**Hand-over after the visit: wearable hoist for valve work**

The customer is a maintenance contractor for process plants. Its fitters change valves where no crane or trolley can get in. They want a load-lifting exoskeleton: a powered hoist that one person wears, with the weight going to the floor and not through her body. They would take 50 a year.

**The lift**
- 60 kg, hung level from two lifting eyes, 30 kg on each.
- Hooks must reach down to 150 mm above the floor and up to 1.0 m.
- At least 0.15 m/s with full load, and 100 full lifts per shift on one charge.
- 24 V supply, 300 W drive.
- While she leans about 20° forward to line up a flange, her back must carry none of the load. The same goes for a few upright steps with it.
- The load must stay up if power fails, and she must be able to lower it with a dead battery.
- One emergency stop for her and one for a helper, to ISO 13850.
- A light and a camera on the work.

**The wearer**
- 1.70 to 1.90 m tall, hips up to 380 mm wide.
- She keeps her own safety shoes, unaltered.
- Unloaded, she must walk, squat and climb stairs.
- The whole outfit, shoes included, should weigh 21 kg.
- It must pass an 800 mm door with her feet in a normal stance.

**Surroundings**
Dust, oil and damp, under cover. They change ropes and batteries themselves, on site, with hand tools.

**Money**
A premium product. Safety and weight come before cost, but tooling must make sense at this volume.

**The maker**
It has its own machining, sheet metal, welding, printing and assembly. Outside firms supply castings, forgings, mouldings, extrusions, springs, gears, heat treatment, plating, sewn goods and circuit boards.

**Design reasoning**

## The moment at the hips decides the layout

Each hook pulls 30 × 9.81 = 294 N, together 588 N. With the trunk upright, the ropes leave 160 mm ahead of the hip axis and 422 mm above it. At 21.5° of lean the lever grows to 160 cos 21.5° + 422 sin 21.5° = 304 mm, so the load tips her forward with 588 × 0.304 = 179 N m. Upright it is still 94 N m.

The vertical load is easier. Payload and outfit, about 85 kg, put 830 N on one leg in mid-step. A straight strut beside the leg takes that to the floor without a motor.

| Choice | Sized at the limit | Result |
|---|---|---|
| Motors at the hips | About 71 N m each, even with light gas springs. A 1.5 kg gear motor like the hoist's gives 24, so three a side: 9 kg | Too heavy |
| Gas springs alone | 170 N m on two 17 mm levers: 5 kN each | They would also push an unloaded wearer back |
| Ratchet at each hip, with light gas springs | About 71 N m each, no power | Chosen; it holds only in steps |
| One winch per rope | A second gear motor, brake and drum; unequal speeds tilt the valve | Rejected |
| One winch, ropes over open sheaves | Less friction | Bare rope runs past her head |
| One winch, ropes inside tubular booms | Friction adds 7 N m at the drum | Chosen |

## One drum, two ropes

The 2.5 mm HMPE rope breaks at 6 kN, 20 times its load; its knots hold less, so a knotted end has to be pulled to breaking. One drum has a section for each rope, so both hooks rise together. Its 35 mm core carries one dead layer and two working layers. On the top layer the load needs 588 × 0.02375 = 14 N m. Three bends in each boom add up to about 4.1 rad; with a friction of 0.1 that becomes 14 × e^0.41 = 21 N m, and about 22 with the guide rollers.

The motor gives 0.8 N m at 3600 rpm. Through 40:1 that is 32 N m before losses, rated at 24. At 90 rpm the rope runs at 90/60 × π × 42.5 = 200 mm/s on the lower working layer.

The spring-applied brake holds 1 × 40 = 40 N m against 14. A pull ring on the vest frees it through a cable. A relay then shorts the motor through resistors, so the load sinks slowly without a battery.

## Booms that bend before the box does

Each boom is 25.4 × 2.5 mm steel tube, bent to one radius of 95 mm so that one bending tool does all of it. The load hangs at most 467 mm ahead of its root. Taken all as bending, that gives 294 × 467 / 939 mm³ = 146 MPa. It would yield above 700 N, so a load cell in each tip stops hoisting at 370 N. The rope runs in a replaceable lined conduit. Two dowels at each root take the torque. A rubber-lined stay lets the boom flex without straining the upper box.

## Hips that walk free and lock when she leans

At 21.5° the outfit's own weight returns about 9 N m and the gas springs 2 × 800 × 0.017 = 27. The ratchets hold 179 − 9 − 27 = 143 N m between them. I size each for all of it, because the load may sit on one leg: 143 / 0.061 = 2.34 kN on a tooth. On 4.76 mm of width and 2.5 mm of depth that is about 200 MPa, so teeth and pawl are hardened steel.

The first tooth comes at 17° and the rest at 21.5, 26 and 30.5°. Below 17° the hip swings freely for walking. She thumbs the pawls off to squat or climb.

The sideways hinge lies 74 mm below the hip axis. The knee axis lies 12 mm behind the strut, so a loaded straight leg presses into its stop. At both hip stops and at the straight knee, metal lands take over once the rubber stop pads are squeezed.

## Struts that grow with the wearer

The struts are flat tubes, 25.4 mm across her width, which keeps the legs inside the door. At its longest the thigh overlaps by only 63 mm, and a slot and a window weaken the outer tube's mouth there. That tube is cold-drawn steel. The shank overlaps by at least 148 mm and stays aluminium.

Each shank ends in a ball joint on a post beside the shoe. The post's 84 × 32 mm sole sees 830 / 2688 = 0.3 MPa. A stirrup passes under the shoe's arch.

## Fifty a year: no moulds

| Pieces | Material | Process and what it asks |
|---|---|---|
| Spine, sleeves, pelvic tubes, levers, booms | S355 | Sawn, bent, welded in jigs; fits reamed after welding |
| Hip and knee eyes, yokes, thigh blocks, cheeks | 7075-T6 | Milled; outlines open to the cutter |
| Winch frame, drum, bearing caps | 6061-T6 | Milled or turned; bearing seats finished in one chucking |
| Ratchets, pawls, pivot shafts | 42CrMo4 | Machined, then hardened |
| Thigh outer tubes; other strut tubes | S355; 6063-T6 | Sawn, milled or drilled |
| Back plate, chassis, covers | 5052-H32 | Laser-cut, folded |
| Stirrups | S355 | Laser-cut, folded |
| Cuffs, guards, shields, lamp and camera mounts | PETG | Printed, layers laid along the main pull |
| Soles, treads, stop pads | NBR | Cut from sheet, bonded |
| Harness and pads | Fabric, foam | Cut, sewn or glued |

Motor, reducer, brake, encoder, battery, drive, gas springs, rod ends, sealed bearings and buckles are bought.

## Leads stay off the legs

The legs have no wiring. Each boom carries one lead for its lamp or camera and one for its sensors, which run up into its foam sleeve. The pendant's lead is clipped to the box and looped to the vest. Both stop buttons have one contact in the feed of the safety coils and one in their return.

## Building and servicing it

Frame, hip arms and booms are welded, reamed and coated first. The winch is built on the bench and bolted to the spine through chassis, back plate and harness plate. Electrics follow, then booms, hips, legs, feet and harness. Ropes and leads go in before the covers close.

The battery comes out behind two thumb screws. With the lower cover off, each rope's knot is in sight in an open pocket of the drum.

## Check against the brief

- **60 kg on two eyes:** met at the booms, 146 against 355 MPa. For the frame's welds and the thigh tubes' short overlap it isn't shown, even while both hips share the load: strength and fatigue have to be worked out, then the proof load tested.
- **Hook height:** met by calculation, upright and at 21.5° of lean. Ropes just short enough to bring the hooks up to the boom tips would leave the tallest wearer, upright, at about 210 mm. Ours are 90 mm longer, so she reaches 210 − 90 = 120 mm. The price is paid at the top, where the full drum stops the hooks 90 mm lower: for the shortest wearer that is 1.07 − 0.09 = 0.98 m at 30.5° of lean, 20 mm short. If your fitters need 1.0 m at that lean, ropes 25 mm shorter give it, and the tallest wearer still reaches down to 145 mm. If the thigh tubes have to grow as well, the drum must take another turn of rope instead. At 21.5° the boom tips stand 50 mm higher, which gives 1.03 m. Both ends have to be measured on the shortest and the tallest wearer.
- **Speed:** 0.20 m/s by calculation, but not surely at full load. Upright, the rope bends another 25° at the boom's mouth: about 23 N m of the rated 24, on an assumed friction. That has to be measured, and the motor enlarged if it's higher. The last half turn at each end is slowed to 30 mm/s on purpose; does that suit you?
- **100 lifts:** met by calculation. 22 N m × 2π × 7.8 turns = 1.1 kJ, or about 0.5 Wh at 60% efficiency. That makes 50 Wh, plus 40 Wh for lamp and camera over 8 h, from a 216 Wh pack used to 80%.
- **24 V, 300 W:** met.
- **21 kg:** missed. The estimate is 25 kg with shoes; the legs weigh most, then the back frame. I don't yet see how to save 4 kg, and the hip locks, the longer soles and the 0.3 kg of strap-on treads called for below add some: what weight can your fitters accept?
- **Back free at about 20°:** met by calculation once she settles on the 21.5° tooth. From upright the pawls stop her at 17°, so she must thumb them off, lean and set them before hoisting.
- **Back free on upright steps:** missed. Upright she holds an estimated 70 N m, and about 130 just short of the first tooth. That is the price of hips that swing freely. In mid-step the payload also hangs up to 242 mm to the inside of the standing hip: 142 N m sideways, which the free sideways hinge leaves to her. Each hip needs a lock that acts only with a load on the hooks and stays on if power fails: while that foot stands, the hip may straighten but folds only slowly, at her thumb, and while the other foot is up it can't tip sideways either. Locked sideways, the two hip bearings, 32 mm apart, would see 142 / 0.032 = 4.4 kN each, and the inner one up to 2.85 more from the ratchet: about 7.3 kN against a static rating of 2.85, so they must grow too; size and weight have to be worked out.
- **Height:** not shown for the longest thighs. Ours ends at 439 mm, and body tables give about 465 at 1.90 m; measure wearers, and lengthen the tubes if needed. The travel is enough: 0.2 m of stature needs about 50 mm more in thigh and in shank; they have 77 and 138. The back frame has one length, so trunk fit is to be tested.
- **Hip width:** met, 366, 394 or 422 mm between the shields.
- **Door:** met, under 740 mm at the widest hips and for the tallest wearer.
- **Own shoes:** met if the sole has an arch about 8 mm high for the stirrup. A flat sole would rock on it, so each outfit needs strap-on NBR treads, 8 mm thick, that go ahead of and behind the stirrup. They add about 0.3 kg for both shoes; their hold and grip have to be tested.
- **Light and camera:** fitted, but not shown to cover the work. At 21.5° of lean they point 52° down, while the load hangs straight below the boom tips; work out beam and picture angles, and reslope the mounts if they miss.
- **Squat, walk, stairs:** hip to 90° and knee to 120°; to be tested on people.
- **Power failure, dead battery:** holding met, 40 against 14 N m; sinking speed to be tested.
- **ISO 13850:** both stops fitted; assessment to be done.
- **Dust, oil, damp:** sealed bearings and mostly coated metal; to be tested. The upper cover has no vents, as they would let oily dust in onto the control board. The drive sheds its heat into the back plate instead; whether that cools it enough has to be tested.
- **Rope and battery changes:** battery met. Four screws open the drum for a rope; threading and knotting it on site have to be tried.
- **Cost:** not costed.

Two more weak spots remain. With one ratchet carrying everything, the inner hip bearing is estimated to reach its static rating of 2.85 kN, so it must grow even without the locks. And with the hips locked she must balance the load herself, by sitting back into the seat strap. Both go first on the test list. Against a fall forward, the foot posts need soles that reach further toward the toes, and an ankle stop that acts under load; the reach has to be worked out.

The model that follows doesn't have the hip locks with their larger bearings, the longer soles with their ankle stops, or the strap-on treads for flat shoes. We can't release it for use until these are made and tested.

design.py (build123d, millimetres) builds the pieces and their assembly, and ends with product, the parts list, where each made piece names the folder of its shop programs. Its other words: bodies: what moves as one, the first standing still; joins: how the copies of a body hold; joints: a tree, each at 0 in the pose drawn; stops: copies that meet at the end of a range; loops: pins that close a linkage; couples: gears, screws, belts and cables; followers: pushed along until they touch; cables: drawn only; order: each copy with the way it comes from, and how far; show: about six seconds of the product at work; slings: cloth or cord fast to two bodies; carries: the load of its use; yearly: how many are made in a year; spec: the ratings, loads, sizes and flows of such a product; drives: what moves each axis; tools: tool points with their payload; balances: it walks, flies, swims or balances; unit: two parts of one bought reducer or screw; tolerances: datums, sizes and fits that matter, by piece. Part 1 of 5:

FILE: design.py
"""ExoHeaver: a wearable rope hoist on passive load-bearing legs. The wearer faces -x; her right is +y."""
import math
from collections import defaultdict, namedtuple
from contextlib import contextmanager

from build123d import *


X, Y, Z = Vector(1, 0, 0), Vector(0, 1, 0), Vector(0, 0, 1)
SIDE = Plane(origin=(0, 0, 0), x_dir=X, z_dir=-Y)  # sketches in (x, z)
BOTH, HAND = (-1, 1), {-1: "Left", 1: "Right"}
CUT = Mode.SUBTRACT

# Standard parts
PITCH = {3: 0.5, 4: 0.7, 5: 0.8, 6: 1, 8: 1.25, 10: 1.5, 12: 1.75}
CLEAR = {3: 3.4, 4: 4.5, 5: 5.5, 6: 6.6, 8: 8.4}
HEADS = {  # diameter, height, key
    "ISO7380": {3: (5.7, 1.65, 2), 4: (7.6, 2.2, 2.5), 5: (9.5, 2.75, 3), 6: (10.5, 3.3, 4), 8: (14, 4.4, 5), 10: (17.5, 5.5, 6)},
    "ISO4762": {3: (5.5, 3, 2.5), 4: (7, 4, 3), 5: (8.5, 5, 4), 6: (10, 6, 5)},
    "ISO10642": {5: (11.2, 3.1, 3)}}
WIDE_WASHER = (5.3, 15, 1.2)  # M5
WASHERS = {5: (5.3, 10, 1), 6: (6.4, 12, 1.6), 10: (10.5, 20, 2)}  # ISO 7089: bore, outside, thickness
CLINCH = {4: (5.4, 7.9, 2), 5: (6.4, 8.7, 2), 6: (8.7, 11, 4)}  # hole, body, height
BEARINGS = {6002: (15, 32, 9, 20.4), 6900: (10, 22, 6, 13.8)}  # bore, outside, width, inner ring
PLAIN_BUSHES, THRUST_T = {8: (10, 15, 9.5), 12: (14, 20, 12)}, 1  # ISO 3547, flanged, by bore: outside, flange, length
RIVET_D, RIVET_HOLE, RIVET_HEAD = 4, 4.1, (7, 2.4)
LEAD_IN, PRESS, LIGHT_PRESS, RING_FIT, END_PLAY = 0.5, 0.03, 0.015, 0.01, 0.15
EDGE_BREAK = 0.3  # on cut edges that a hand meets, where the piece is too long to tumble

# Stance
HIP_Z, HIP_Y, LEAN = 880, 214, 21
SWING = {-1: 0.5, 1: -4}  # each leg, ahead of plumb
HIP_RANGE, ABDUCTION_RANGE, KNEE_RANGE = (-15, 90), (-10, 25), (0, 120)
ANKLE_PITCH, ANKLE_YAW, ANKLE_ROLL = (-20, 20), (-20, 20), (-12, 20)  # from a plumb shank on a flat sole; roll as the leg spreads
HIP_DROP, THIGH, KNEE_BACK, SHANK, ANKLE_Z = 74, 362, 12, 440, 80

OUTER_W, OUTER_H, OUTER_WALL = 50.8, 25.4, 1.4
INNER_W, INNER_H, INNER_WALL = 47.625, 22.225, 2
TUBE_R = 1
THIGH_TUBE_R = 1.5  # the thigh's outer tube is cold-drawn steel, as its short overlap carries the hip ratchet's moment
OUTER_FACE = INNER_H / 2 + OUTER_WALL  # the clamp draws the outer wall onto the inner tube
OUTER_SHIFT = OUTER_FACE - OUTER_H / 2
TANG_W, TANG_H, TANG_L, TANG_CORE = 43.2, 17.9, 34, 12
SCREW_X, TANG_SCREW_X = 14, 12
Strut = namedtuple("Strut", "top length window slot screws inner_top inner_length tang_screw clamp travel")  # all measured down from the joint above
THIGH_STRUT = Strut(130, 198, (146, 244), (137, 258), (285, 321), 114, 156, 122, 228, (-2, 77))
SHANK_STRUT = Strut(100, 378, (116, 392), (210, 393), (412, 468), 61, 325, 78, 362, (-16, 138))
SHANK_SIGHT_HOLE, SHANK_EDGE_HOLE = 252, 240
WINDOW_W, SLOT_W = 44, 6
CLAMP_W, CLAMP_L, CLAMP_T, CLAMP_PITCH = 34, 42, 6.35, 22
NUT_BAR = (12.7, 6.35, 36)

# Hip and knee pivots
FORK_GAP, CHEEK_T, CHEEK_R = 23.2, 6, 30
CHEEK_OUT = FORK_GAP / 2 + CHEEK_T
HUB_R, HIP_EYE_R, BOSS_D, CORNER_R = 19, 32, 20, 3.5
CAP_D, CAP_T, CAP_PILOT, CAP_CIRCLE, CAP_SCREWS = 56, 5, 36, 46, 10
SHAFT_D, SHAFT_BORE, SHAFT_L, SHAFT_COLLAR = 15, 8, 41, 2.5
RIM_HOLES = (100, 125)  # degrees round the hip eye from its tang
STEM, TONGUE_TOP, TONGUE_END = 17, 23, 41  # half width, and depths under the axis
STEM_SCREW = (9, 33)
PAD_L, PAD_W, PAD_T = 12, 22, 2
PAD_LAND, PAD_GROOVE, PAD_SQUEEZE = 2, 12.7, 0.4  # at both hip stops and the straight knee's
NOSE, NOSE_R, SPACER_D = (-68, -3), 11, 14
KNEE_TANG, HIP_TANG, HIP_TANG_H, TANG_BEVEL = 90, 92, 35.3, 1
GUARD_NOSE, GUARD_TOP, GUARD_BOTTOM, GUARD_CORNER, GUARD_HALF, GUARD_BEVEL, GUARD_WALL = 71, 32, 36, 20, 22, (14, 8), 4
GUARD_SCREW = (-24.5, -20)
GUARD_SEAM, GUARD_VENT_D, GUARD_VENTS = (0.8, 0.5), 2, [(-63, z) for z in range(-14, 11, 8)]

# Abduction pivot
EAR_IN, EAR_OUT, BRIDGE = 20, 27, (47, 55)
BLOCK_HALF = EAR_IN - END_PLAY - THRUST_T
SMALL_CAP_D, SMALL_CAP_T, SMALL_CAP_CIRCLE, SMALL_CAP_SCREWS = 35, 3, 28.5, 6
PIN_D, PIN_L, PIN_PLAY = 12, 56, 0.03

# Hip lever and gas spring
LEVER_H, LEVER_R, LEVER_X, LEVER_SCREWS, LEVER_SCREW_Z = 41.275, 2.8, (34, 222), (43, 79), 12.5  # cold-drawn tube, EN 10305-5, with no seam inside
LEVER_WALL = 2.5  # carries the welded feet of the pelvic tubes
LEVER_SEAT = OUTER_FACE - LEVER_WALL  # tang and plug are drawn against the outer wall
SHIELD_R, SHIELD_Y, SHIELD_T, SHIELD_FOOT, SHIELD_TURN = 35, 27, 4, (35, 51), 21
SHIELD_SCREW = (43, 12)
PLUG_H, PLUG_L, PLUG_R = 35.9, 25.4, 3
SPRING_X, STUD_H, STUD_THREAD, BALL_D = LEVER_X[1] - PLUG_L / 2, 14, 15, 10
SPRING_Y = CHEEK_OUT + STUD_H
CYLINDER_D, CYLINDER_END, PISTON_ROD_D, PISTON_ROD_L, SOCKET_L = 18, 168, 8, 160, 20
STRAP_PLATE_T, STRAP_PLATE_SCREW, PLATE_PAD_T, PLATE_RIVETS = 6.35, (9, 48), 3, [(63, -103), (62, -170)]
SEAT_W, SEAT_RISE, SEAT_TAIL, SEAT_BACK = 38, 20, 78, 95
SEAT_SLOT_AT, SEAT_SLOT, SEAT_SLOT_PITCH = (63, -72), (6.5, 42), 13

# Hip ratchet, on the wearer's side of each hip
RATCHET_R, RATCHET_T, RATCHET_SPAN, RATCHET_PITCH, RATCHET_TEETH = 62, 4.76, (-1, 52), 4.5, 4
FREE_FLEXION = 17  # up to its first tooth the hip swings freely, for walking
TOOTH_DEPTH, TOOTH_FLANK, TOOTH_RAMP, TOOTH_ROOT_R, TOOTH_PLAY = 2.5, 18, 35, 1.25, 0.3  # flank and ramp in degrees from the radius
RATCHET_OUT, INNER_CAP_FLANGE = CHEEK_OUT + RATCHET_T, 2
PAWL_AT, PAWL_BITE, PAWL_THROW = (72, 4), 17, 28  # its pin; degrees above the lever at which it meets the teeth; degrees from on to off
PAWL_T, PAWL_HUB_R, PAWL_BEAK, PAWL_CORNER_R, PAWL_PLAY = 7.6, 8, 4, 2.5, 0.2
PAWL_PIN, THUMB_L, THUMB_W, THUMB_TURN = (10, 36), 28, 5, 80
PAWL_CAM = [(10.8, -21, 1), (8.6, -3, PAWL_CORNER_R), (10.8, 15, 1)]  # heel, notch and peak: radius, degrees from the plunger, rounding
PLUNGER, PLUNGER_COLLAR, PLUNGER_BALL, PLUNGER_STROKE, PLUNGER_SEAT, PLUNGER_TURN, PLUNGER_PRESS = (8, 9), (8.5, 1.1), 6.5, 1.9, 12, 10, 0.1
HOUSING_TAIL_R, HOUSING_TOP, HOUSING_WALL, HOUSING_T, HOUSING_SCREWS = 4.5, 20, 2, 15, (96, 104)
LEVER_INSIDE = OUTER_H - OUTER_FACE
PAWL_Y = LEVER_INSIDE + WASHERS[PAWL_PIN[0]][2] + PAWL_PLAY + PAWL_T / 2

# Cuff and foot
CUFF_H, CUFF_T, CUFF_TAIL, CUFF_FRONT, CUFF_REACH, CUFF_R, CUFF_SLOTS = 62, 8, 80, -107, 92, 55, (38, 46)
THIGH_WIDTH, CUFF_LIP, CUFF_SCREWS, CUFF_SETTINGS = 140, (5, 11), (-40, -52), [(-18, 29), (53, 69)]
ROD_END_M, ROD_END_BALL, ROD_END_D, ROD_END_T, ROD_END_L = 12, 22.2, 32, 12, 54  # ISO 12240-4, series K
ROD_END_W = 28  # over its two misalignment spacers
ANKLE_SPACER = (10.5, 19, 8)  # keeps the strut's end off the post as the ankle rolls in
ANKLE_IN = INNER_H / 2 + ANKLE_SPACER[2] + ROD_END_W / 2
ANKLE_BLOCK_L = 76
POST_W, POST_T, POST_H, POST_SCREW = 46, 20, 48, (16, 22)
SOLE_L, SOLE_W, SOLE_R, SOLE_T, SOLE_PLATE_T, POST_BASE_T, SOLE_SCREW = 84, 32, 7, 5, 4.76, 4, (33, 8)
TREAD = (36, 86)
STIRRUP_W, STIRRUP_HALF, STIRRUP_T, STIRRUP_Z, STIRRUP_TOP, STIRRUP_EAR_TOP = 64, 49, 2.28, 6, 58, 65
SHOE_IN = POST_T / 2 + STIRRUP_T + STIRRUP_HALF
INSTEP_TILT, INSTEP_AT, INSTEP_RISE, INSTEP_W = 40, (-12, 0, 27), 98, 40
STRAP_SLOT_W, STRAP_LAP = 5, 58  # the lap in degrees round the strap's bend
INSTEP_BAR, HEEL_BAR, INSTEP_EAR_W = (22.5, 30.5), (3, 8), 52  # each bar's two edges, along its strap
INSTEP_PAD, FOOT_STRAP_R, FOOT_BUCKLE_L = (64, 3), 34, 42
HEEL_AT, HEEL_REACH, HEEL_W = (24, 0, 43), 71.5, 20
SHOE_LACES, SHOE_TREAD, SHOE_TOE_CAP = range(-112, -70, 12), (-100, -84, -68, 52, 68), -140
SHOE_PIPING = [(-78, 24), (-96, 24), (-112, 21), (-123, 13), (-127, 0)]  # half of the U round the laces
SHOE_ROWS = [(24, -170, 94, 48, 41), (42, -167, 95, 47, 41), (58, -148, 93, 43, 39), (72, -106, 90, 38, 37), (92, -66, 86, 34, 36), (116, -40, 84, 33, 35)]  # z, toe, heel, half widths

# Back frame, from the hip axis with the trunk upright
SPINE_W, SPINE_D, SPINE_R, SPINE_FRONT, SPINE_TOP = 50.8, 25.4, 4.5, 186, 482
SPINE_WALL = 2.8  # for the fatigue life of the weld at its foot
CRUSH_D, CRUSH_WALL, CRUSH_L = 11.112, 2.1, 27
NUT_SPACER = (6.4, 10, 8)  # lifts a nut clear of the stub, for a socket
SPINE_X, SPINE_BACK = SPINE_FRONT + SPINE_D / 2, SPINE_FRONT + SPINE_D
CROSS = {"Upper": (SPINE_X, 165), "Lower": (207, 91)}
CROSS_D, CROSS_WALL, CROSS_BORE, CROSS_HALF, CROSS_BOLT, CROSS_SLIT, COPE = 28.575, 3.4, 22.62, 86, 44, (3.2, 34), 8  # a 57/64 in reamer
CROSS_SPAN = math.dist(*CROSS.values())
FITTED_D, FITTED_L, FITTED_M, FITTED_THREAD, FITTED_HEAD = 6, 30, 5, 9.5, (10, 4.5, 3)  # the cross bolts are ISO 7379 shoulder screws
COLLAR_D, COLLAR_BORE, COLLAR_W, COLLAR_LUG, COLLAR_SCREW, COLLAR_GAP = 37, CROSS_D + 0.15, 13, 10, 22, 3
PELVIC_D, PELVIC_WALL, PELVIC_R, PELVIC_START, WIDTH_STEP = 22.225, 2.8, 62, 2, 14
PELVIC = {"Upper": (182, 116), "Lower": (204, 160)}  # y of the bend's corner, x of the foot on the lever

# Back unit
PLATE_T, CHASSIS_T, COVER_T = 1.9, 3.04, 1.21
PLATE_IN, CHASSIS_IN = SPINE_BACK + PLATE_T, SPINE_BACK + PLATE_T + CHASSIS_T
BOX_HALF, BOX_Z, BOX_POST = 155, (318, 485), 60
CHASSIS_HALF, CHASSIS_Z, CHASSIS_BACK = 70, (150, 317), 295
CHASSIS_INSIDE = CHASSIS_HALF - CHASSIS_T
POSTS = [(s * 140, z) for s in BOTH for z in (331, 472)]
REFLECTOR, REFLECTOR_AT = (38, 8, 100), (243, 405)
TIE_D, TIE_AT = 9.525, (231, 170)
STOP_AT, SWITCH_AT, JACK_AT = (254, 274), (-136, 372), (-128, 345)  # main switch and charging socket
PENDANT_HOLE, BOOM_HOLE, RELIEF_D, PENDANT_LEAD, BOOM_LEAD, LEAD_PITCH = (242, 464), (260, 464), 11, 6, 2.5, 2.8
CHEEK_HOLE, LEAD_BOW, TIE_WRAP_AT, TIE_WRAP = (270, 301), (200, 25), 122, (4.8, 1.2)  # the left boom's leads run up behind it
LEAD_CLIP_AT, LEAD_CLIP_H = (220.5, 338), 5
CHEEK_SCREW = (265, 263)
P_CLIP_BORE, P_CLIP_T, P_CLIP_W, STOP_LEAD_Y = 6.6, 1.2, 9.5, -62

# Winch
WINCH_X, WINCH_Z, GEARING = 246, 218, 40
FRAME_D, FRAME_H, FRAME_WALL, FRAME_HALF = 75, 70, 12, 66.5
FRAME_BACK = CHASSIS_IN + FRAME_D
BAR_Z = [WINCH_Z + s * (FRAME_H - FRAME_WALL) / 2 for s in BOTH]
SPINE_BOLT_Y, TOP_BOLT_Z, STUB_BOLT_Z, COVER_SCREW_Y = (SPINE_W + CRUSH_D) / 2, 472, 120, 28
ROPE_D, DRUM_CORE, DRUM_D, DRUM_L, DRUM_SECTION, DRUM_WEB = 2.5, 35, 58, 44, 10, 2
KNOT_AT, KNOT_POCKET, KNOT_TURN, ANCHOR_SLIT = 19.5, (9, 7), 30, 3.175
LAYERS, LAYER_TURNS = [DRUM_CORE + k * ROPE_D for k in (1, 3, 5)], round(DRUM_SECTION / ROPE_D)  # one dead layer and two working ones
WOUND_TURNS, TURNS_OUT = 2.67, 2.47  # from the drawn stance; the tallest wearer, upright, needs all that goes out
TURNS_IN = 2 * LAYER_TURNS - WOUND_TURNS
ROPE_IN = math.pi * ((LAYER_TURNS - WOUND_TURNS) * LAYERS[1] + LAYER_TURNS * LAYERS[2])  # 774; paying out gives 330 more
MOTOR_D, REDUCER_L, MOTOR_L, BRAKE_D, BRAKE_L, ENCODER_D, ENCODER_L = 52, 65, 100, 48, 28, 33, 19
MOTOR_SHAFT, MOTOR_FLAT, BRAKE_HUB = 8, 3.5, 14
RELEASE_R, RELEASE_TURN, RELEASE_Z, RELEASE_STOP, RELEASE_CABLE, RELEASE_WIRE, RELEASE_HOLE_Z = 31.5, 45, 22, 7, 4, 1.2, 300
REDUCER_PILOT, REDUCER_FLANGE, REDUCER_SCREW, OUTPUT_D, OUTPUT_L, KEY_W = 32, (57, 6), 23.5, 12, 40, 4
AXLE_FLANGE, AXLE_PILOT, AXLE_CIRCLE, AXLE_T = 34, 16, 25, 4
KEEPER_R, KEEPER_TURN, KEEPER_D, KEEPER_PIN, TYRE_D, TYRE_W = 35.5, -31, 12, (8, 70), 28, 8
GUIDE_Y, GUIDE_D = 41, 22
BATTERY, BATTERY_AT = (53, 96, 118), (82, 401)
DOCK_WALL, DOCK_DEPTH, DOCK_FOOT = 2.5, 30, 10
DOOR, DOOR_SCREW, HATCH_PLAY, BATTERY_PAD = (106, 150), 68, 2, (20, 100, 12)
DRIVE, DRIVE_AT, DRIVE_SCREW = (26, 42, 48), (-55, 356), 29
DAMPER, DAMPER_AT, DAMPER_SCREW = (26, 28, 40), (-98, 356), 25
BOARD, BOARD_AT, BOARD_SCREW, STANDOFF = (96, 72, 1.6), (-82, 430), (44, 32), 8
PLUG_PITCH = {"PH": 2, "XH": 2.5, "VH": 3.96}  # JST series
PLUGS = {"supply": (-30, -29), "relay": (-18, -29), "stop": (-3, -29), "contactor": (10, -29), "drive": (26, -29), "pendant": (-27.5, 29), "camera": (-11, 29), "lamp": (2, 29),
         "brake": (15, 29), "encoder": (30, 29), "left tip": (-13, 20), "right tip": (2, 20)}
PLUG_SERIES = {**dict.fromkeys(PLUGS, "XH"), "supply": "VH", "contactor": "PH", "brake": "PH", "encoder": "PH"}  # like plugs have like pins
RELAY, RELAY_Y, RELAY_Z, RELAY_SCREW_Z = (22, 26, 28), 46, 284, 305

# Booms
BOOM_D, BOOM_WALL, BOOM_R, FOAM_D = 25.4, 2.5, 95, 40
BOOM_X, BOOM_START, BOOM_Y, BOOM_SPLAY, BOOM_TOE = 260, 59, 205, 4, 2
BOOM_LINE = [(0, 0), (-32, 450), (-372, 310), (-420, 205)]  # corners in the boom's own plane
FOAM_START, BOOM_CLAMP_AT, BOOM_CLAMP_W = 275, 50, 24
FLANGE, FLANGE_T = (56, 48), 6.35
FLANGE_SCREW = (20, 16)  # spread fore and aft so that a straight key passes the boom's bend
DOWEL, DOWEL_X = (6, 16), 21
STAY_Z, STAY_W, STAY_TIP, STAY_H, STAY_T, STAY_SCREW = 320, 44, 35, 32, 3.04, (12, 22)
TRIM_BACK, TRIM_LIP, TRIM_ARC = 3, (4, 1.2), 120
LINER_D, LINER_BORE, FERRULE, FERRULE_NOSE, FERRULE_SEAT = 7, 4, (8, 4), (5.9, 3), 6
LINER_STOP_D, LINER_STOP_BORE, LINER_STOP_L, LINER_STOP_FLANGE, LINER_OFFSET = 20, 18.5, 53, 2, 5.5
BUSH_SEAT, BUSH_PLAY, BUSH_L, BUSH_DEPTH, BUSH_FLANGE, BUSH_RIM, BUSH_MOUTH, BUSH_THROAT, BUSH_SCREW_AT = 20.8, 0.06, 14, 36.5, 3, 28, 17, 5, 9
CELL_SEAT, CELL_POCKET, FUNNEL_D, FUNNEL_HEAD, FUNNEL_SHANK, LEAD_SLOT = 24, 16.1, 20.2, 7, 5, (3.175, 5.2)
LOAD_CELL, LIMIT_SWITCH, SENSOR_R, SENSOR_HOLE_D, SENSOR_HOLE_AT = (16, 7), (3, 14), 6.2, 8, 110
CELL_LEAD, SWITCH_WIRE, TIP_PLUG, TIP_PLUG_AT = 1.6, 0.8, (12, 5, 4), 128
BUSH_PIN_D, BUSH_PIN_L, BUSH_PIN_AT = 3, 6, 5
SADDLE_TOP, SADDLE_TILT, SADDLE_HALF, SADDLE_SCREW = 26, 8, 23, 18
CAMERA, CAMERA_AHEAD, CAMERA_SCREW, CRADLE_T = (92, 44, 50), 32, (-6, 8.5), 4
CAMERA_BLOCK, BLOCK_SCREW = (36, 16, 25), (10, 10, 18)  # length, half width and depth under the boom's axis; where the screw heads seat
LAMP, LAMP_AHEAD = (88, 34, 28), 18
HOOK_L, HOOK_WIRE, HOOK_Z = 60, 6, 320
KNOT_D, KNOT_Z, BEAD = 8, (5, 14), (10, 8)

# Harness
HARNESS_T, HARNESS_HALF, HARNESS_WINDOWS = 4.76, 45, [(200, 330), (350, 460)]
HARNESS_PLATE_X = SPINE_BACK - CRUSH_L - HARNESS_T
VEST_SCREWS, BELT_SCREWS = ([(s * 31, z) for s in BOTH for z in rows] for rows in ((220, 350, 445), (30, 66)))
VEST_T, VEST_FRONT, VEST_HALF, VEST_Z, VEST_CHEST, VEST_ARMHOLE, BAND_Z = 5, -80, 162, (200, 468), 440, 345, (252, 318)
BELT_T, BELT_FRONT, BELT_HALF, BELT_Z = 5, -76, 176, -10
BACK_PAD, BELT_PAD, BODY_PAD_T = (70, 204, 459), (54, 6, 90), 10  # half width, bottom and top
LUMBAR_PAD = (HARNESS_HALF, 103, 182)
WEBBING_T, SHOULDER_Y, SHOULDER_Z = 2, 80, 552
BAND_W, BELT_W, BUCKLE_L, LADDER_L, LADDER_AT = 25, 50, 64, 32, 64
WEBBING_R, BAR_D, BAR_INSET = 3, 6, 9  # webbing doubles back round a buckle's bar
DOUBLED, LAID_BACK = BAR_D + WEBBING_T, WEBBING_T + 0.4  # how far a tail stands off its strap, at the bar and beyond
PENDANT, PENDANT_Y, PENDANT_STOP, PENDANT_BUTTONS = (40, 24, 96), -57, 16, (50, 74)
LOOP_W, LOOP_FOOT, LOOP_Z = 15, 16, (228, 285)
TRAY, TRAY_AT, TRAY_WALL, TRAY_BACK, WIRE_Z = (68, 34, 12), (57, 285), 3, 15, 6.5
PULL_RING, RING_STEM = (26, 3), (4, 8)

Bore = namedtuple("Bore", "at along d depth kind blind mouth", defaults=("drill", False, 0))  # kind: drill, tap, ream, bore or flat
Fold = namedtuple("Fold", "plane line t")  # a bent sheet: its middle line (u, v, radius) in a plane, and its thickness
Turn = namedtuple("Turn", "start end into out radius")


# ---------------------------------------------------------------- features

def turned(point, angle):
    a = math.radians(angle)
    return point[0] * math.cos(a) - point[1] * math.sin(a), point[0] * math.sin(a) + point[1] * math.cos(a)


def ring(circle, count, start=90):
    return [turned((circle / 2, 0), start + k * 360 / count) for k in range(count)]


def turns(points, radii):
    """The arcs that round the inner corners of a line."""
    points, out = [Vector(p) for p in points], []
    for a, b, c, r in zip(points, points[1:], points[2:], radii):
        u, v = (b - a).normalized(), (c - b).normalized()
        back = r * math.tan(math.radians(u.get_angle(v)) / 2)
        out.append(Turn(b - u * back, b + v * back, u, v, r))
    return out


def joined(start, bends, end):
    edges, here = [], Vector(start)
    for t in bends:
        if (t.start - here).length > 1e-6:
            edges.append(Edge.make_line(here, t.start))
        if t.radius:
            edges.append(Edge.make_tangent_arc(t.start, t.into, t.end))
        here = t.end
    return Wire(edges + ([Edge.make_line(here, end)] if (Vector(end) - here).length > 1e-6 else []))


def bent(points, radius):
    return joined(points[0], turns(points, [radius] * len(points)), points[-1])


def outline(corners):
    """A sketch through corners (u, v), or (u, v, radius) where they are rounded."""
    points = [c[:2] for c in corners]
    bends = turns([points[-1], *points, points[0]], [c[2] if len(c) > 2 else 0 for c in corners])
    return Face(joined(bends[-1].end, bends, bends[-1].end))


def oblong(u0, u1, v0, v1, r=0):
    return [(u0, v0, r), (u1, v0, r), (u1, v1, r), (u0, v1, r)]


def pad(plane, sketch, start, end, mode=Mode.ADD):
    face = outline(sketch) if isinstance(sketch, list) else sketch
    extrude(plane.offset(start) * face, end - start, dir=plane.z_dir, mode=mode)


def block(x0, x1, y0, y1, z0, z1, r=0, mode=Mode.ADD):
    pad(Plane.XY, oblong(x0, x1, y0, y1, r), z0, z1, mode)


def boss(at, along, d, length, mode=Mode.ADD):
    add(Solid.make_cylinder(d / 2, length, Plane(at, z_dir=along)), mode=mode)


def spin(profile, plane=Plane.XY, mode=Mode.ADD):
    """Revolves corners (radius, z) about the plane's normal."""
    revolve(plane.location * (SIDE * outline(profile)), Axis(plane.origin, plane.z_dir), mode=mode)


def hexagon(across):
    return ring(across / math.cos(math.pi / 6), 6, 0)


def pilot_depth(hole):
    return hole.depth + 3 * PITCH[hole.d]


def drill(holes):
    for h in holes:
        r, sink = h.d / 2, max(h.mouth - h.d, 0) / 2
        profile = [(0, 0), *([(r + sink, 0)] if sink else []), (r, sink), (r, h.depth)]
        if h.kind == "tap" and h.blind:
            core = (h.d - PITCH[h.d]) / 2
            profile += [(core, h.depth), (core, pilot_depth(h)), (0, pilot_depth(h) + 0.6 * core)]
        else:
            profile += [(0, h.depth + 0.3 * h.d * (h.blind and h.kind == "drill"))]
        spin(profile, Plane(h.at, z_dir=h.along), CUT)


def strip(fold):
    """The section of a bent sheet."""
    points = [c[:2] for c in fold.line]
    bends = turns(points, [c[2] for c in fold.line[1:-1]])
    sides = []
    for half in (fold.t / 2, -fold.t / 2):
        side = [(*tuple(Vector(points[0]) + Z.cross(bends[0].into) * half)[:2], 0)]
        for p, t in zip(points[1:], bends):
            corner = Vector(p) + Z.cross(t.into + t.out) * (half / (1 + t.into.dot(t.out)))
            side.append((corner.X, corner.Y, t.radius - math.copysign(1, t.into.cross(t.out).Z) * half))
        sides.append(side + [(*tuple(Vector(points[-1]) + Z.cross(bends[-1].out) * half)[:2], 0)])
    return sides[0] + sides[1][::-1]


def folded(fold, start, end):
    pad(fold.plane, strip(fold), start, end)


def tailored(fold, start, end, keep):
    """Cloth wrapped along a line, with its edges cut square where it leaves the solid keep."""
    points = [c[:2] for c in fold.line]
    line = joined(points[0], turns(points, [c[2] for c in fold.line[1:-1]]), points[-1])
    for edge in line.edges():
        for panel in (Face.extrude(Pos(0, 0, start) * edge, Z * (end - start)) & keep).faces():
            thicken(panel, fold.t / 2, both=True)


def box_tube(w, h, wall, z0, z1, r=TUBE_R):
    block(-w / 2, w / 2, -h / 2, h / 2, z0, z1, r)
    block(wall - w / 2, w / 2 - wall, wall - h / 2, h / 2 - wall, z0, z1, max(r - wall, 0), CUT)


def tube(path, d, bore):
    with BuildSketch(Plane(path @ 0, z_dir=path % 0)) as section:
        Circle(d / 2)
        if bore:
            Circle(bore / 2, mode=CUT)
    sweep(section.sketch, path)


def make_turned(profile, holes=()):
    with BuildPart() as part:
        spin(profile)
        drill(holes)
    return part.part


def sleeve_profile(bore, d, z0, z1, edge=0):
    rim = [(d / 2 - edge, z0), (d / 2, z0 + edge), (d / 2, z1 - edge), (d / 2 - edge, z1)] if edge else [(d / 2, z0), (d / 2, z1)]
    return [(bore / 2, z0), *rim, (bore / 2, z1)]


def doubled_back(u, v, back):
    """Corners of webbing that turns round a bar at (u, v), tail side first; back is the way to its standing part."""
    return [(u + 14 * back, v + DOUBLED, 10), (u, v + DOUBLED, WEBBING_R), (u, v, WEBBING_R)]


def bar_turn(length):
    """Where the webbing turns, from the middle of a buckle."""
    return length / 2 - BAR_INSET - DOUBLED / 2


# ---------------------------------------------------------------- frames

def point(frame, *at):
    return (frame * Pos(*at)).position


def way(frame, along):
    return point(frame, *along) - frame.position


def spread(s):
    """The abduction at which this leg's post stands on the floor."""
    leg, drop = THIGH + SHANK - HIP_DROP, (HIP_Z - ANKLE_Z) / math.cos(math.radians(SWING[s])) - HIP_DROP
    return math.degrees(math.acos(drop / math.hypot(leg, ANKLE_IN)) + math.atan2(ANKLE_IN, leg))


def boom_plane(s):
    return Pos(BOOM_X, s * BOOM_Y, WINCH_Z) * Rot(0, 0, -s * BOOM_TOE) * Rot(-s * BOOM_SPLAY, 0, 0)


TRUNK = Pos(0, 0, HIP_Z) * Rot(0, -LEAN, 0)
WINCH = TRUNK * Pos(WINCH_X, 0, WINCH_Z)
OUTWARD = {-1: Rot(0, 0, 180), 1: Rot(0, 0, 0)}  # turns a piece's +y away from the wearer
OVER = {-1: Rot(180, 0, 0), 1: Rot(0, 0, 0)}  # the same, keeping its +x to the rear
PELVIS = {s: TRUNK * Pos(0, s * HIP_Y, 0) for s in BOTH}
HIP = {s: Pos(0, s * HIP_Y, HIP_Z) * Rot(0, SWING[s], 0) for s in BOTH}
LEG = {s: HIP[s] * Pos(0, 0, -HIP_DROP) * Rot(s * spread(s), 0, 0) * Pos(0, 0, HIP_DROP) for s in BOTH}
CALF = {s: LEG[s] * Pos(0, 0, -THIGH) for s in BOTH}
KNEE = {s: CALF[s] * Pos(KNEE_BACK, 0, 0) for s in BOTH}
ANKLE = {s: CALF[s] * Pos(0, -s * ANKLE_IN, -SHANK) for s in BOTH}
FOOT = {s: Pos(ANKLE[s].position - Z * ANKLE_Z) for s in BOTH}
PAWL = {s: PELVIS[s] * Pos(PAWL_AT[0], -s * PAWL_Y, PAWL_AT[1]) for s in BOTH}
PLUNGER_LINE = {s: PAWL[s] * Rot(0, 90 - PLUNGER_TURN, 0) for s in BOTH}  # z runs from the pawl's pin into the plunger
BOOM_POINTS = [Vector(x, 0, z) for x, z in BOOM_LINE]
RISE, REACH, DROOP = [(b - a).normalized() for a, b in zip(BOOM_POINTS, BOOM_POINTS[1:])]
BOOM_CLAMP = Plane(BOOM_POINTS[2] - REACH * BOOM_CLAMP_AT, x_dir=-REACH, z_dir=Y.cross(REACH)).location
SADDLE_FACE = Pos(0, 0, SADDLE_TOP) * Rot(0, -SADDLE_TILT, 0)

# ---------------------------------------------------------------- hip and knee pivots

COLLAR_SEAT = FORK_GAP / 2 - SHAFT_COLLAR
SHAFT_HOLES = [Bore((0, INNER_H / 2, 0), -Y, BOSS_D + 1, INNER_H / 2 - COLLAR_SEAT, "flat", True),
               Bore((0, COLLAR_SEAT, 0), -Y, SHAFT_D - PRESS, FORK_GAP - SHAFT_COLLAR, "ream", mouth=SHAFT_D + 2 * LEAD_IN)]
HIP_EYE_HOLES = SHAFT_HOLES + [Bore((x, INNER_H / 2, s * LEVER_SCREW_Z), -Y, 5, INNER_H, "tap") for x in LEVER_SCREWS for s in BOTH]
PAWL_SEAT = Bore((PAWL_AT[0], -LEVER_SEAT, PAWL_AT[1]), Y, PAWL_PIN[0] + PIN_PLAY, 2 * LEVER_SEAT, "ream")
HIP_RIM_HOLES = [Bore(out * HIP_EYE_R, -out, 3, 5, blind=True) for a in RIM_HOLES for out in [X.rotate(Axis.Y, -a)]]
KNEE_EYE_HOLES = SHAFT_HOLES + [Bore((s * SCREW_X - KNEE_BACK, INNER_H / 2, THIGH - z), -Y, 5, INNER_H, "tap") for z in THIGH_STRUT.screws for s in BOTH]
KNEE_WINDOW = Bore((-KNEE_BACK, INNER_H / 2, THIGH - sum(THIGH_STRUT.screws) / 2), -Y, 35, INNER_H)  # lightening
BEVEL_FROM, BEVEL_Z, BEVEL_DEPTH = LEVER_X[0] - 1, HIP_TANG_H / 2 + 1, TANG_BEVEL + 1  # the bevels run out in a cone


def eye(sketch, holes):
    pad(SIDE, sketch, -INNER_H / 2, INNER_H / 2)
    boss((0, -FORK_GAP / 2, 0), Y, BOSS_D, FORK_GAP / 2)  # this boss and the shaft's collar bear on the inner rings only
    drill(holes)


def at_radius(sketch, r):
    return [v for v in sketch.vertices() if abs(math.hypot(v.X, v.Y) - r) < 0.01]


def make_hip_eye():
    """The two flanks of the relief are the hip's end stops; the tang steps down into the lever, and its bevels clear the inside corners."""
    back, front = [-a for a in HIP_RANGE]
    with BuildPart() as part:
        with BuildSketch(mode=Mode.PRIVATE) as side:
            Circle(HIP_EYE_R)
            add(outline([(0, 0), turned((STEM, 0), back), turned((STEM, -60), back), (-60, -60), turned((-STEM, -60), front), turned((-STEM, 0), front)]), mode=CUT)
            Circle(HUB_R)
            add(outline(oblong(0, HIP_TANG, -HIP_TANG_H / 2, HIP_TANG_H / 2, 3)) - outline([(-1, 0), turned((STEM, 0), back), turned((STEM, -60), back), (-1, -60)]))
            fillet(at_radius(side, HUB_R) + [v for v in at_radius(side, HIP_EYE_R) if abs(abs(v.Y) - HIP_TANG_H / 2) < 0.01], CORNER_R)
        eye(side.sketch, [*HIP_EYE_HOLES, *HIP_RIM_HOLES, PAWL_SEAT])
        for a in BOTH:
            block(BEVEL_FROM, HIP_TANG, a * LEVER_SEAT, a * OUTER_FACE, -BEVEL_Z, BEVEL_Z, mode=CUT)
            for b in BOTH:
                y, z, reach = a * (LEVER_SEAT - BEVEL_DEPTH), b * BEVEL_Z, BEVEL_DEPTH + LEVER_WALL
                spin([(0, 0), (reach, reach), (0, reach)], Plane((BEVEL_FROM, y, z), x_dir=Z * b, z_dir=Y * a), CUT)
                pad(Plane.YZ, [(y, z), (y + a * reach, z - reach), (y + a * reach, z + reach)], BEVEL_FROM, HIP_TANG, CUT)
    return part.part


def make_knee_eye():
    """Its toe stops the knee at straight, its heel at full flexion."""
    front, back, toe = -KNEE_BACK - INNER_W / 2, INNER_W / 2 - KNEE_BACK, -KNEE_BACK - STEM
    heel = [turned((STEM - KNEE_BACK, -depth), KNEE_RANGE[1]) for depth in (10, 31)]
    with BuildPart() as part:
        with BuildSketch(mode=Mode.PRIVATE) as side:
            add(outline([(front, KNEE_TANG, 3), (front, 30, 6), (toe, 12, 6), (toe, -TONGUE_TOP, 1), (toe + PAD_L - 1, -TONGUE_TOP, 1), (toe + PAD_L - 1, 0),
                         heel[0], (*heel[1], 1), (back, 29, CORNER_R), (back, KNEE_TANG, 3)]))
            Circle(HUB_R)
            fillet([v for v in at_radius(side, HUB_R) if abs(v.Y) > 1], CORNER_R)
        eye(side.sketch, [*KNEE_EYE_HOLES, KNEE_WINDOW])
    return part.part


def cheek_holes(s, stem_x):
    face, inward = s * CHEEK_T, Y * -s
    return ([Bore((0, face, 0), inward, CAP_PILOT, CHEEK_T, "bore", mouth=CAP_PILOT + 2 * LEAD_IN)]
            + [Bore((x, face, z), inward, 4, CHEEK_T, "tap") for x, z in ring(CAP_CIRCLE, CAP_SCREWS)]
            + [Bore((stem_x + k * STEM_SCREW[0], face, -STEM_SCREW[1]), inward, CLEAR[5], CHEEK_T, mouth=HEADS["ISO10642"][5][0]) for k in BOTH])


def hip_cheek_holes(s):
    return cheek_holes(s, 0) + [Bore((NOSE[0], s * CHEEK_T, NOSE[1]), Y * -s, CLEAR[8], CHEEK_T)]


def knee_cheek_holes(s):
    return cheek_holes(s, -KNEE_BACK) + [Bore((GUARD_SCREW[0], s * CHEEK_T, GUARD_SCREW[1]), Y * -s, 3, CHEEK_T, "tap")]


def make_hip_cheek(s):
    """The nose is the gas spring's crank."""
    heading, flare = math.degrees(math.atan2(NOSE[1], NOSE[0])), math.degrees(math.acos((CHEEK_R - NOSE_R) / math.hypot(*NOSE)))
    big = [turned((CHEEK_R, 0), heading + k * flare) for k in BOTH]
    small = [tuple(Vector(NOSE) + Vector(turned((NOSE_R, 0), heading + k * flare)))[:2] for k in BOTH]
    with BuildPart() as part:
        with BuildSketch(mode=Mode.PRIVATE) as side:
            Circle(CHEEK_R)
            add(outline([big[0], small[0], small[1], big[1]]))
            with Locations(NOSE):
                Circle(NOSE_R)
            add(outline(oblong(-STEM, STEM, -TONGUE_END, 0)))
            fillet([v for v in side.vertices() if abs(abs(v.X) - STEM) < 0.01 and v.Y > 1 - TONGUE_END], CORNER_R)
        pad(SIDE, side.sketch, min(0, -s * CHEEK_T), max(0, -s * CHEEK_T))
        drill(hip_cheek_holes(s))
    return part.part


def make_knee_cheek(s):
    with BuildPart() as part:
        with BuildSketch(mode=Mode.PRIVATE) as side:
            Circle(CHEEK_R)
            add(outline(oblong(-KNEE_BACK - STEM, STEM - KNEE_BACK, -TONGUE_END, 0)))
            fillet([v for v in at_radius(side, CHEEK_R) if v.Y < -1], CORNER_R)
        pad(SIDE, side.sketch, min(0, -s * CHEEK_T), max(0, -s * CHEEK_T))
        drill(knee_cheek_holes(s))
    return part.part


CAP_BORE, CAP_SEAT = (BEARINGS[6002][1] - RING_FIT) / 2, BEARINGS[6002][2] - CHEEK_T + END_PLAY
CAP_END = 0.2 - CHEEK_T
CAP_OUTSIDE = [(CAP_PILOT / 2 - LEAD_IN, CAP_END), (CAP_PILOT / 2 - 0.02, CAP_END + LEAD_IN), (CAP_PILOT / 2 - 0.02, 0), (CAP_D / 2, 0), (CAP_D / 2, CAP_T - 1), (CAP_D / 2 - 1, CAP_T)]
CAP_INSIDE = [(CAP_BORE + LEAD_IN, CAP_END), (CAP_BORE, CAP_END + LEAD_IN), (CAP_BORE, CAP_SEAT), (13.5, CAP_SEAT), (13.5, CAP_SEAT + 0.4), (0, CAP_SEAT + 0.4)]  # 6002 seat
CAP_HOLES = [Bore((x, y, CAP_T), -Z, CLEAR[4], CAP_T) for x, y in ring(CAP_CIRCLE, CAP_SCREWS)]


def make_pivot_cap():
    return make_turned([*CAP_OUTSIDE, (0, CAP_T), *CAP_INSIDE[::-1]], CAP_HOLES)


INNER_CAP_T = RATCHET_T + INNER_CAP_FLANGE
INNER_CAP_OUTSIDE = [*CAP_OUTSIDE[:2], *((r, RATCHET_T) for r, _ in CAP_OUTSIDE[2:4]), (CAP_D / 2, INNER_CAP_T - LEAD_IN), (CAP_D / 2 - LEAD_IN, INNER_CAP_T)]
INNER_CAP_HOLES = [Bore((x, y, INNER_CAP_T), -Z, CLEAR[4], INNER_CAP_FLANGE) for x, y in ring(CAP_CIRCLE, CAP_SCREWS)]


def make_inner_hip_cap():
    """Its longer pilot centres the ratchet, which its screws clamp to the cheek."""
    return make_turned([*INNER_CAP_OUTSIDE, (0, INNER_CAP_T), *CAP_INSIDE[::-1]], INNER_CAP_HOLES)


SHAFT_PROFILE = sleeve_profile(SHAFT_BORE, SHAFT_D, -SHAFT_L / 2, SHAFT_L / 2, 0.8)
SHAFT_PROFILE[3:3] = sleeve_profile(SHAFT_D, BOSS_D, COLLAR_SEAT, FORK_GAP / 2)


def make_pivot_shaft():
    """Pressed into its eye until the collar seats."""
    return make_turned(SHAFT_PROFILE)


def make_stop_pad():
    with BuildPart() as part:
        block(-PAD_L / 2, PAD_L / 2, -PAD_W / 2, PAD_W / 2, 0, PAD_T, 0.5)
    return part.part


TONGUE_HOLES = [Bore((s * STEM_SCREW[0], FORK_GAP / 2, -STEM_SCREW[1]), -Y, 5, FORK_GAP, "tap") for s in BOTH]
HIP_YOKE_HOLES = (TONGUE_HOLES + [Bore((EAR_OUT, 0, -HIP_DROP), -X, PIN_D, 2 * EAR_OUT, "ream", mouth=PIN_D + 2 * LEAD_IN)]
                  + [Bore((s * EAR_OUT, y, z - HIP_DROP), X * -s, 3, EAR_OUT - EAR_IN, "tap") for s in BOTH for y, z in ring(SMALL_CAP_CIRCLE, SMALL_CAP_SCREWS)]
                  + [Bore((s * STRAP_PLATE_SCREW[0], CHEEK_OUT, -STRAP_PLATE_SCREW[1]), -Y, 4, 2 * CHEEK_OUT, "tap") for s in BOTH])


def make_hip_yoke():
    """Joins the hip cheeks and forks round the thigh block. Once a stop pad is squeezed, the eye bears on the land above it."""
    land, floor, top = STEM - PAD_SQUEEZE, STEM - PAD_T, -TONGUE_TOP - PAD_LAND
    half = [(land, -TONGUE_TOP), (land, top), (floor, top), (floor, top - PAD_GROOVE), (STEM, top - PAD_GROOVE), (STEM, -BRIDGE[0]), (EAR_OUT, -BRIDGE[0]),
            (EAR_OUT, -HIP_DROP - CHEEK_OUT - 1), (EAR_IN, -HIP_DROP - CHEEK_OUT - 1), (EAR_IN, -BRIDGE[1])]
    front = [(FORK_GAP / 2, 0, 0), (FORK_GAP / 2, -TONGUE_END, 0), (CHEEK_OUT, -TONGUE_END, 0), (CHEEK_OUT, -HIP_DROP - CHEEK_OUT, CHEEK_OUT)]
    with BuildPart() as part:
        pad(SIDE, half + [(-x, z) for x, z in half[::-1]], -CHEEK_OUT - 1, CHEEK_OUT + 1)
        pad(Plane.YZ, front + [(-y, z, r) for y, z, r in front[::-1]], -EAR_OUT - 1, EAR_OUT + 1, Mode.INTERSECT)
        drill(HIP_YOKE_HOLES)
    return part.part


def tang_holes(z):
    return [Bore((s * TANG_SCREW_X, TANG_H / 2, z), -Y, 5, TANG_H, "tap") for s in BOTH]

THIGH_BLOCK_HOLES = [Bore((BLOCK_HALF, 0, 0), -X, PLAIN_BUSHES[PIN_D][0], 2 * BLOCK_HALF, "ream", mouth=PLAIN_BUSHES[PIN_D][0] + 2 * LEAD_IN), *tang_holes(HIP_DROP - THIGH_STRUT.tang_screw)]
THIGH_BLOCK_CORE = Bore((0, 0, HIP_DROP - THIGH_STRUT.inner_top - TANG_L), Z, TANG_CORE, 56, blind=True)  # lightening


def make_thigh_block():
    """The two slopes of its roof meet the yoke's bridge at the ends of abduction."""
    roof, foot = HIP_DROP - BRIDGE[1], HIP_DROP - THIGH_STRUT.inner_top
    outer = [turned((y, roof), -ABDUCTION_RANGE[1]) for y in (5, 10)]
    inner = [turned((y, roof), -ABDUCTION_RANGE[0]) for y in (-14, -9)]
    with BuildPart() as part:
        pad(Plane.YZ, [*inner, *outer, (outer[1][0], -10, 20), (INNER_H / 2, foot), (-INNER_H / 2, foot), (inner[0][0], -10, 20)], -BLOCK_HALF, BLOCK_HALF)
        block(-TANG_W / 2, TANG_W / 2, -TANG_H / 2, TANG_H / 2, foot - TANG_L, foot)
        drill([*THIGH_BLOCK_HOLES, THIGH_BLOCK_CORE])
    return part.part


SHANK_YOKE_HOLES = TONGUE_HOLES + tang_holes(-SHANK_STRUT.tang_screw)
SHANK_YOKE_CORE = Bore((0, 0, -SHANK_STRUT.inner_top - TANG_L), Z, TANG_CORE, 48, blind=True)  # lightening


def make_shank_yoke():
    """Once the straight knee's pad is squeezed, the eye's toe bears on the land ahead of it."""
    foot, neck = -SHANK_STRUT.inner_top, -TONGUE_END - 7
    with BuildPart() as part:
        block(-STEM, STEM, -FORK_GAP / 2, FORK_GAP / 2, foot, -TONGUE_TOP)
        block(-STEM, STEM, -CHEEK_OUT, CHEEK_OUT, neck, -TONGUE_END)  # the cheeks stand on this shoulder
        pad(SIDE, [(-STEM, foot), (-STEM, foot - 2, CORNER_R), (-TANG_W / 2, foot - 7), (-TANG_W / 2, foot - TANG_L, 2), (TANG_W / 2, foot - TANG_L, 2),
                   (TANG_W / 2, foot - 7), (STEM, foot - 2, CORNER_R), (STEM, foot)], -TANG_H / 2, TANG_H / 2)
        for start, depth in ((0, PAD_SQUEEZE), (PAD_LAND, PAD_T)):
            pad(SIDE, oblong(start - STEM, PAD_LAND + PAD_GROOVE - STEM, -TONGUE_TOP - depth, 0), -CHEEK_OUT, CHEEK_OUT, CUT)
        pad(SIDE, oblong(STEM - PAD_T, STEM, -TONGUE_TOP - PAD_L, 0), -CHEEK_OUT, CHEEK_OUT, CUT)
        drill([*SHANK_YOKE_HOLES, SHANK_YOKE_CORE])
    return part.part


SMALL_CAP_OUTSIDE = [(SMALL_CAP_D / 2 - 0.3, 0), (SMALL_CAP_D / 2, 0.3), (SMALL_CAP_D / 2, SMALL_CAP_T - 0.3), (SMALL_CAP_D / 2 - 0.3, SMALL_CAP_T)]
SMALL_CAP_INSIDE = [(PIN_D / 2 + 0.1, 0), (PIN_D / 2 + 0.1, PIN_L / 2 - EAR_OUT), (CLEAR[6] / 2, PIN_L / 2 - EAR_OUT), (CLEAR[6] / 2, SMALL_CAP_T)]
SMALL_CAP_HOLES = [Bore((x, y, SMALL_CAP_T), -Z, CLEAR[3], SMALL_CAP_T) for x, y in ring(SMALL_CAP_CIRCLE, SMALL_CAP_SCREWS)]


def make_abduction_cap():
    """Sits on the pin's end, and is screwed to it: the pin stands still in the yoke."""
    return make_turned(SMALL_CAP_OUTSIDE + SMALL_CAP_INSIDE[::-1], SMALL_CAP_HOLES)


PIN_PROFILE = sleeve_profile(0, PIN_D - PIN_PLAY, -PIN_L / 2, PIN_L / 2, LEAD_IN)
PIN_HOLES = [Bore((0, 0, s * PIN_L / 2), Z * -s, 6, 12, "tap", True) for s in BOTH]


def make_abduction_pin():
    return make_turned(PIN_PROFILE, PIN_HOLES)


NOSE_SPACER_PROFILE = sleeve_profile(8, SPACER_D, 0, FORK_GAP, LEAD_IN)  # tapped M8 through
STUD_SPACER_PROFILE = sleeve_profile(CLEAR[8], 18, 0, CHEEK_OUT - OUTER_FACE, LEAD_IN)
ANKLE_SPACER_PROFILE = sleeve_profile(*ANKLE_SPACER[:2], 0, ANKLE_SPACER[2], LEAD_IN)


def make_nose_spacer():
    return make_turned(NOSE_SPACER_PROFILE)


def make_stud_spacer():
    return make_turned(STUD_SPACER_PROFILE)


def make_ankle_spacer():
    return make_turned(ANKLE_SPACER_PROFILE)


def guard_rim(inset):
    nose, top, bottom, corner = GUARD_NOSE - inset, GUARD_TOP - inset, GUARD_BOTTOM - inset, GUARD_CORNER - 0.6 * inset
    return [(corner - nose, top), (-nose, top - corner), (-nose, corner - bottom), (corner - nose, -bottom)]


def guard_body(inset, tail):
    """The guard's faceted nose, or the room inside it."""
    rim, half = guard_rim(inset), GUARD_HALF - inset
    with BuildPart(mode=Mode.PRIVATE) as body:
        pad(SIDE, rim + tail, -half, half)
        for a, b in zip(rim, rim[1:]):
            out = Vector(b[1] - a[1], 0, a[0] - b[0]).normalized()
            for s in BOTH:
                split(bisect_by=Plane((a[0], s * (half - GUARD_BEVEL[1]), a[1]), z_dir=out * GUARD_BEVEL[1] + Y * (s * GUARD_BEVEL[0])), keep=Keep.BOTTOM)
    return body.part


def make_knee_guard(s):
    """Covers the pinch point at the front of the knee; the two caps trap its horns."""
    inside = GUARD_HALF - GUARD_WALL
    with BuildPart() as part:
        add(guard_body(0, [(2, -GUARD_BOTTOM, 4), (14, -30), (28, -27, 4), (31, -14, 2), (0, 0), (0, GUARD_TOP, 1)]))
        pad(SIDE, outline(oblong(-80, -40, -50, 50)) - outline(guard_rim(GUARD_SEAM[1]) + [(0, GUARD_SEAM[1] - GUARD_BOTTOM), (0, GUARD_TOP - GUARD_SEAM[1])]), -GUARD_SEAM[0] / 2, GUARD_SEAM[0] / 2, CUT)
        drill([Bore((x, GUARD_HALF, z), -Y, GUARD_VENT_D, 2 * GUARD_HALF) for x, z in GUARD_VENTS])
        add(guard_body(GUARD_WALL, [(0, GUARD_WALL - GUARD_BOTTOM), (0, GUARD_TOP - GUARD_WALL)]), mode=CUT)
        pad(SIDE, [(-37, 40), (-37, -14), (-31, -30), (-31, -40), (40, -40), (40, 40)], -inside, inside, CUT)
        boss((GUARD_SCREW[0], -s * CHEEK_OUT, GUARD_SCREW[1]), Y * -s, 8, 1)
        boss((0, -GUARD_HALF, 0), Y, CAP_D + 0.6, 2 * GUARD_HALF, CUT)
        drill([Bore((GUARD_SCREW[0], -s * GUARD_HALF, GUARD_SCREW[1]), Y * s, CLEAR[3], GUARD_WALL + 1)])
    return part.part


# ---------------------------------------------------------------- struts

def outer_holes(strut):
    holes = [Bore((s * SCREW_X, OUTER_H / 2, strut.top - z), -Y, CLEAR[5], OUTER_WALL) for z in strut.screws for s in BOTH]
    if strut is THIGH_STRUT:
        return holes + [Bore((s * SCREW_X, -OUTER_H / 2, strut.top - strut.screws[0]), Y, CLEAR[5], OUTER_WALL) for s in BOTH]
    return holes + [Bore((0, -OUTER_H / 2, strut.top - SHANK), Y, 21, OUTER_WALL), Bore((-OUTER_W / 2, 0, strut.top - SHANK_EDGE_HOLE), X, 4, OUTER_WALL)]


def make_outer_strut(strut):
    """Slotted on the outside for the length clamp, open toward the leg."""
    with BuildPart() as part:
        box_tube(OUTER_W, OUTER_H, OUTER_WALL, -strut.length, 0, THIGH_TUBE_R if strut is THIGH_STRUT else TUBE_R)
        pad(SIDE, oblong(-SLOT_W / 2, SLOT_W / 2, strut.top - strut.slot[1], strut.top - strut.slot[0], SLOT_W / 2), -OUTER_H, 0, CUT)
        pad(SIDE, oblong(-WINDOW_W / 2, WINDOW_W / 2, strut.top - strut.window[1], strut.top - strut.window[0], 7), 0, OUTER_H, CUT)
        drill(outer_holes(strut))
    return part.part


def inner_holes(strut):
    middle = [strut.clamp + s * CLAMP_PITCH / 2 for s in BOTH] + [SHANK_SIGHT_HOLE] * (strut is SHANK_STRUT)
    return [Bore((x, INNER_H / 2, strut.inner_top - z), -Y, CLEAR[5], INNER_H) for x, z in [(s * TANG_SCREW_X, strut.tang_screw) for s in BOTH] + [(0, z) for z in middle]]


def make_inner_strut(strut):
    with BuildPart() as part:
        box_tube(INNER_W, INNER_H, INNER_WALL, -strut.inner_length, 0)
        drill(inner_holes(strut))
    return part.part


CLAMP_HOLES = [Bore((0, CLAMP_T, s * CLAMP_PITCH / 2), -Y, CLEAR[5], CLAMP_T) for s in BOTH]
NUT_BAR_HOLES = [Bore((0, NUT_BAR[1] / 2, s * CLAMP_PITCH / 2), -Y, 5, NUT_BAR[1], "tap") for s in BOTH]


def make_clamp_plate():
    with BuildPart() as part:
        pad(SIDE, oblong(-CLAMP_W / 2, CLAMP_W / 2, -CLAMP_L / 2, CLAMP_L / 2, 6), -CLAMP_T, 0)
        drill(CLAMP_HOLES)
    return part.part


def make_bar(w, h, length, holes):
    with BuildPart() as part:
        Box(w, h, length)
        drill(holes)
    return part.part


def make_nut_bar():
    return make_bar(*NUT_BAR, NUT_BAR_HOLES)


ANKLE_BLOCK_HOLES = ([Bore((0, INNER_H / 2, 0), -Y, 10, INNER_H, "tap")] + [Bore((s * SCREW_X, INNER_H / 2, SHANK - z), -Y, 5, INNER_H, "tap") for z in SHANK_STRUT.screws for s in BOTH]
                     + [Bore((s * x, INNER_H / 2, s * z), -Y, d, INNER_H) for s in BOTH for x, z, d in ((0, 21, 19), (15.5, 7, 11), (15.5, -7, 11))])


def make_ankle_block():
    return make_bar(INNER_W, INNER_H, ANKLE_BLOCK_L, ANKLE_BLOCK_HOLES)
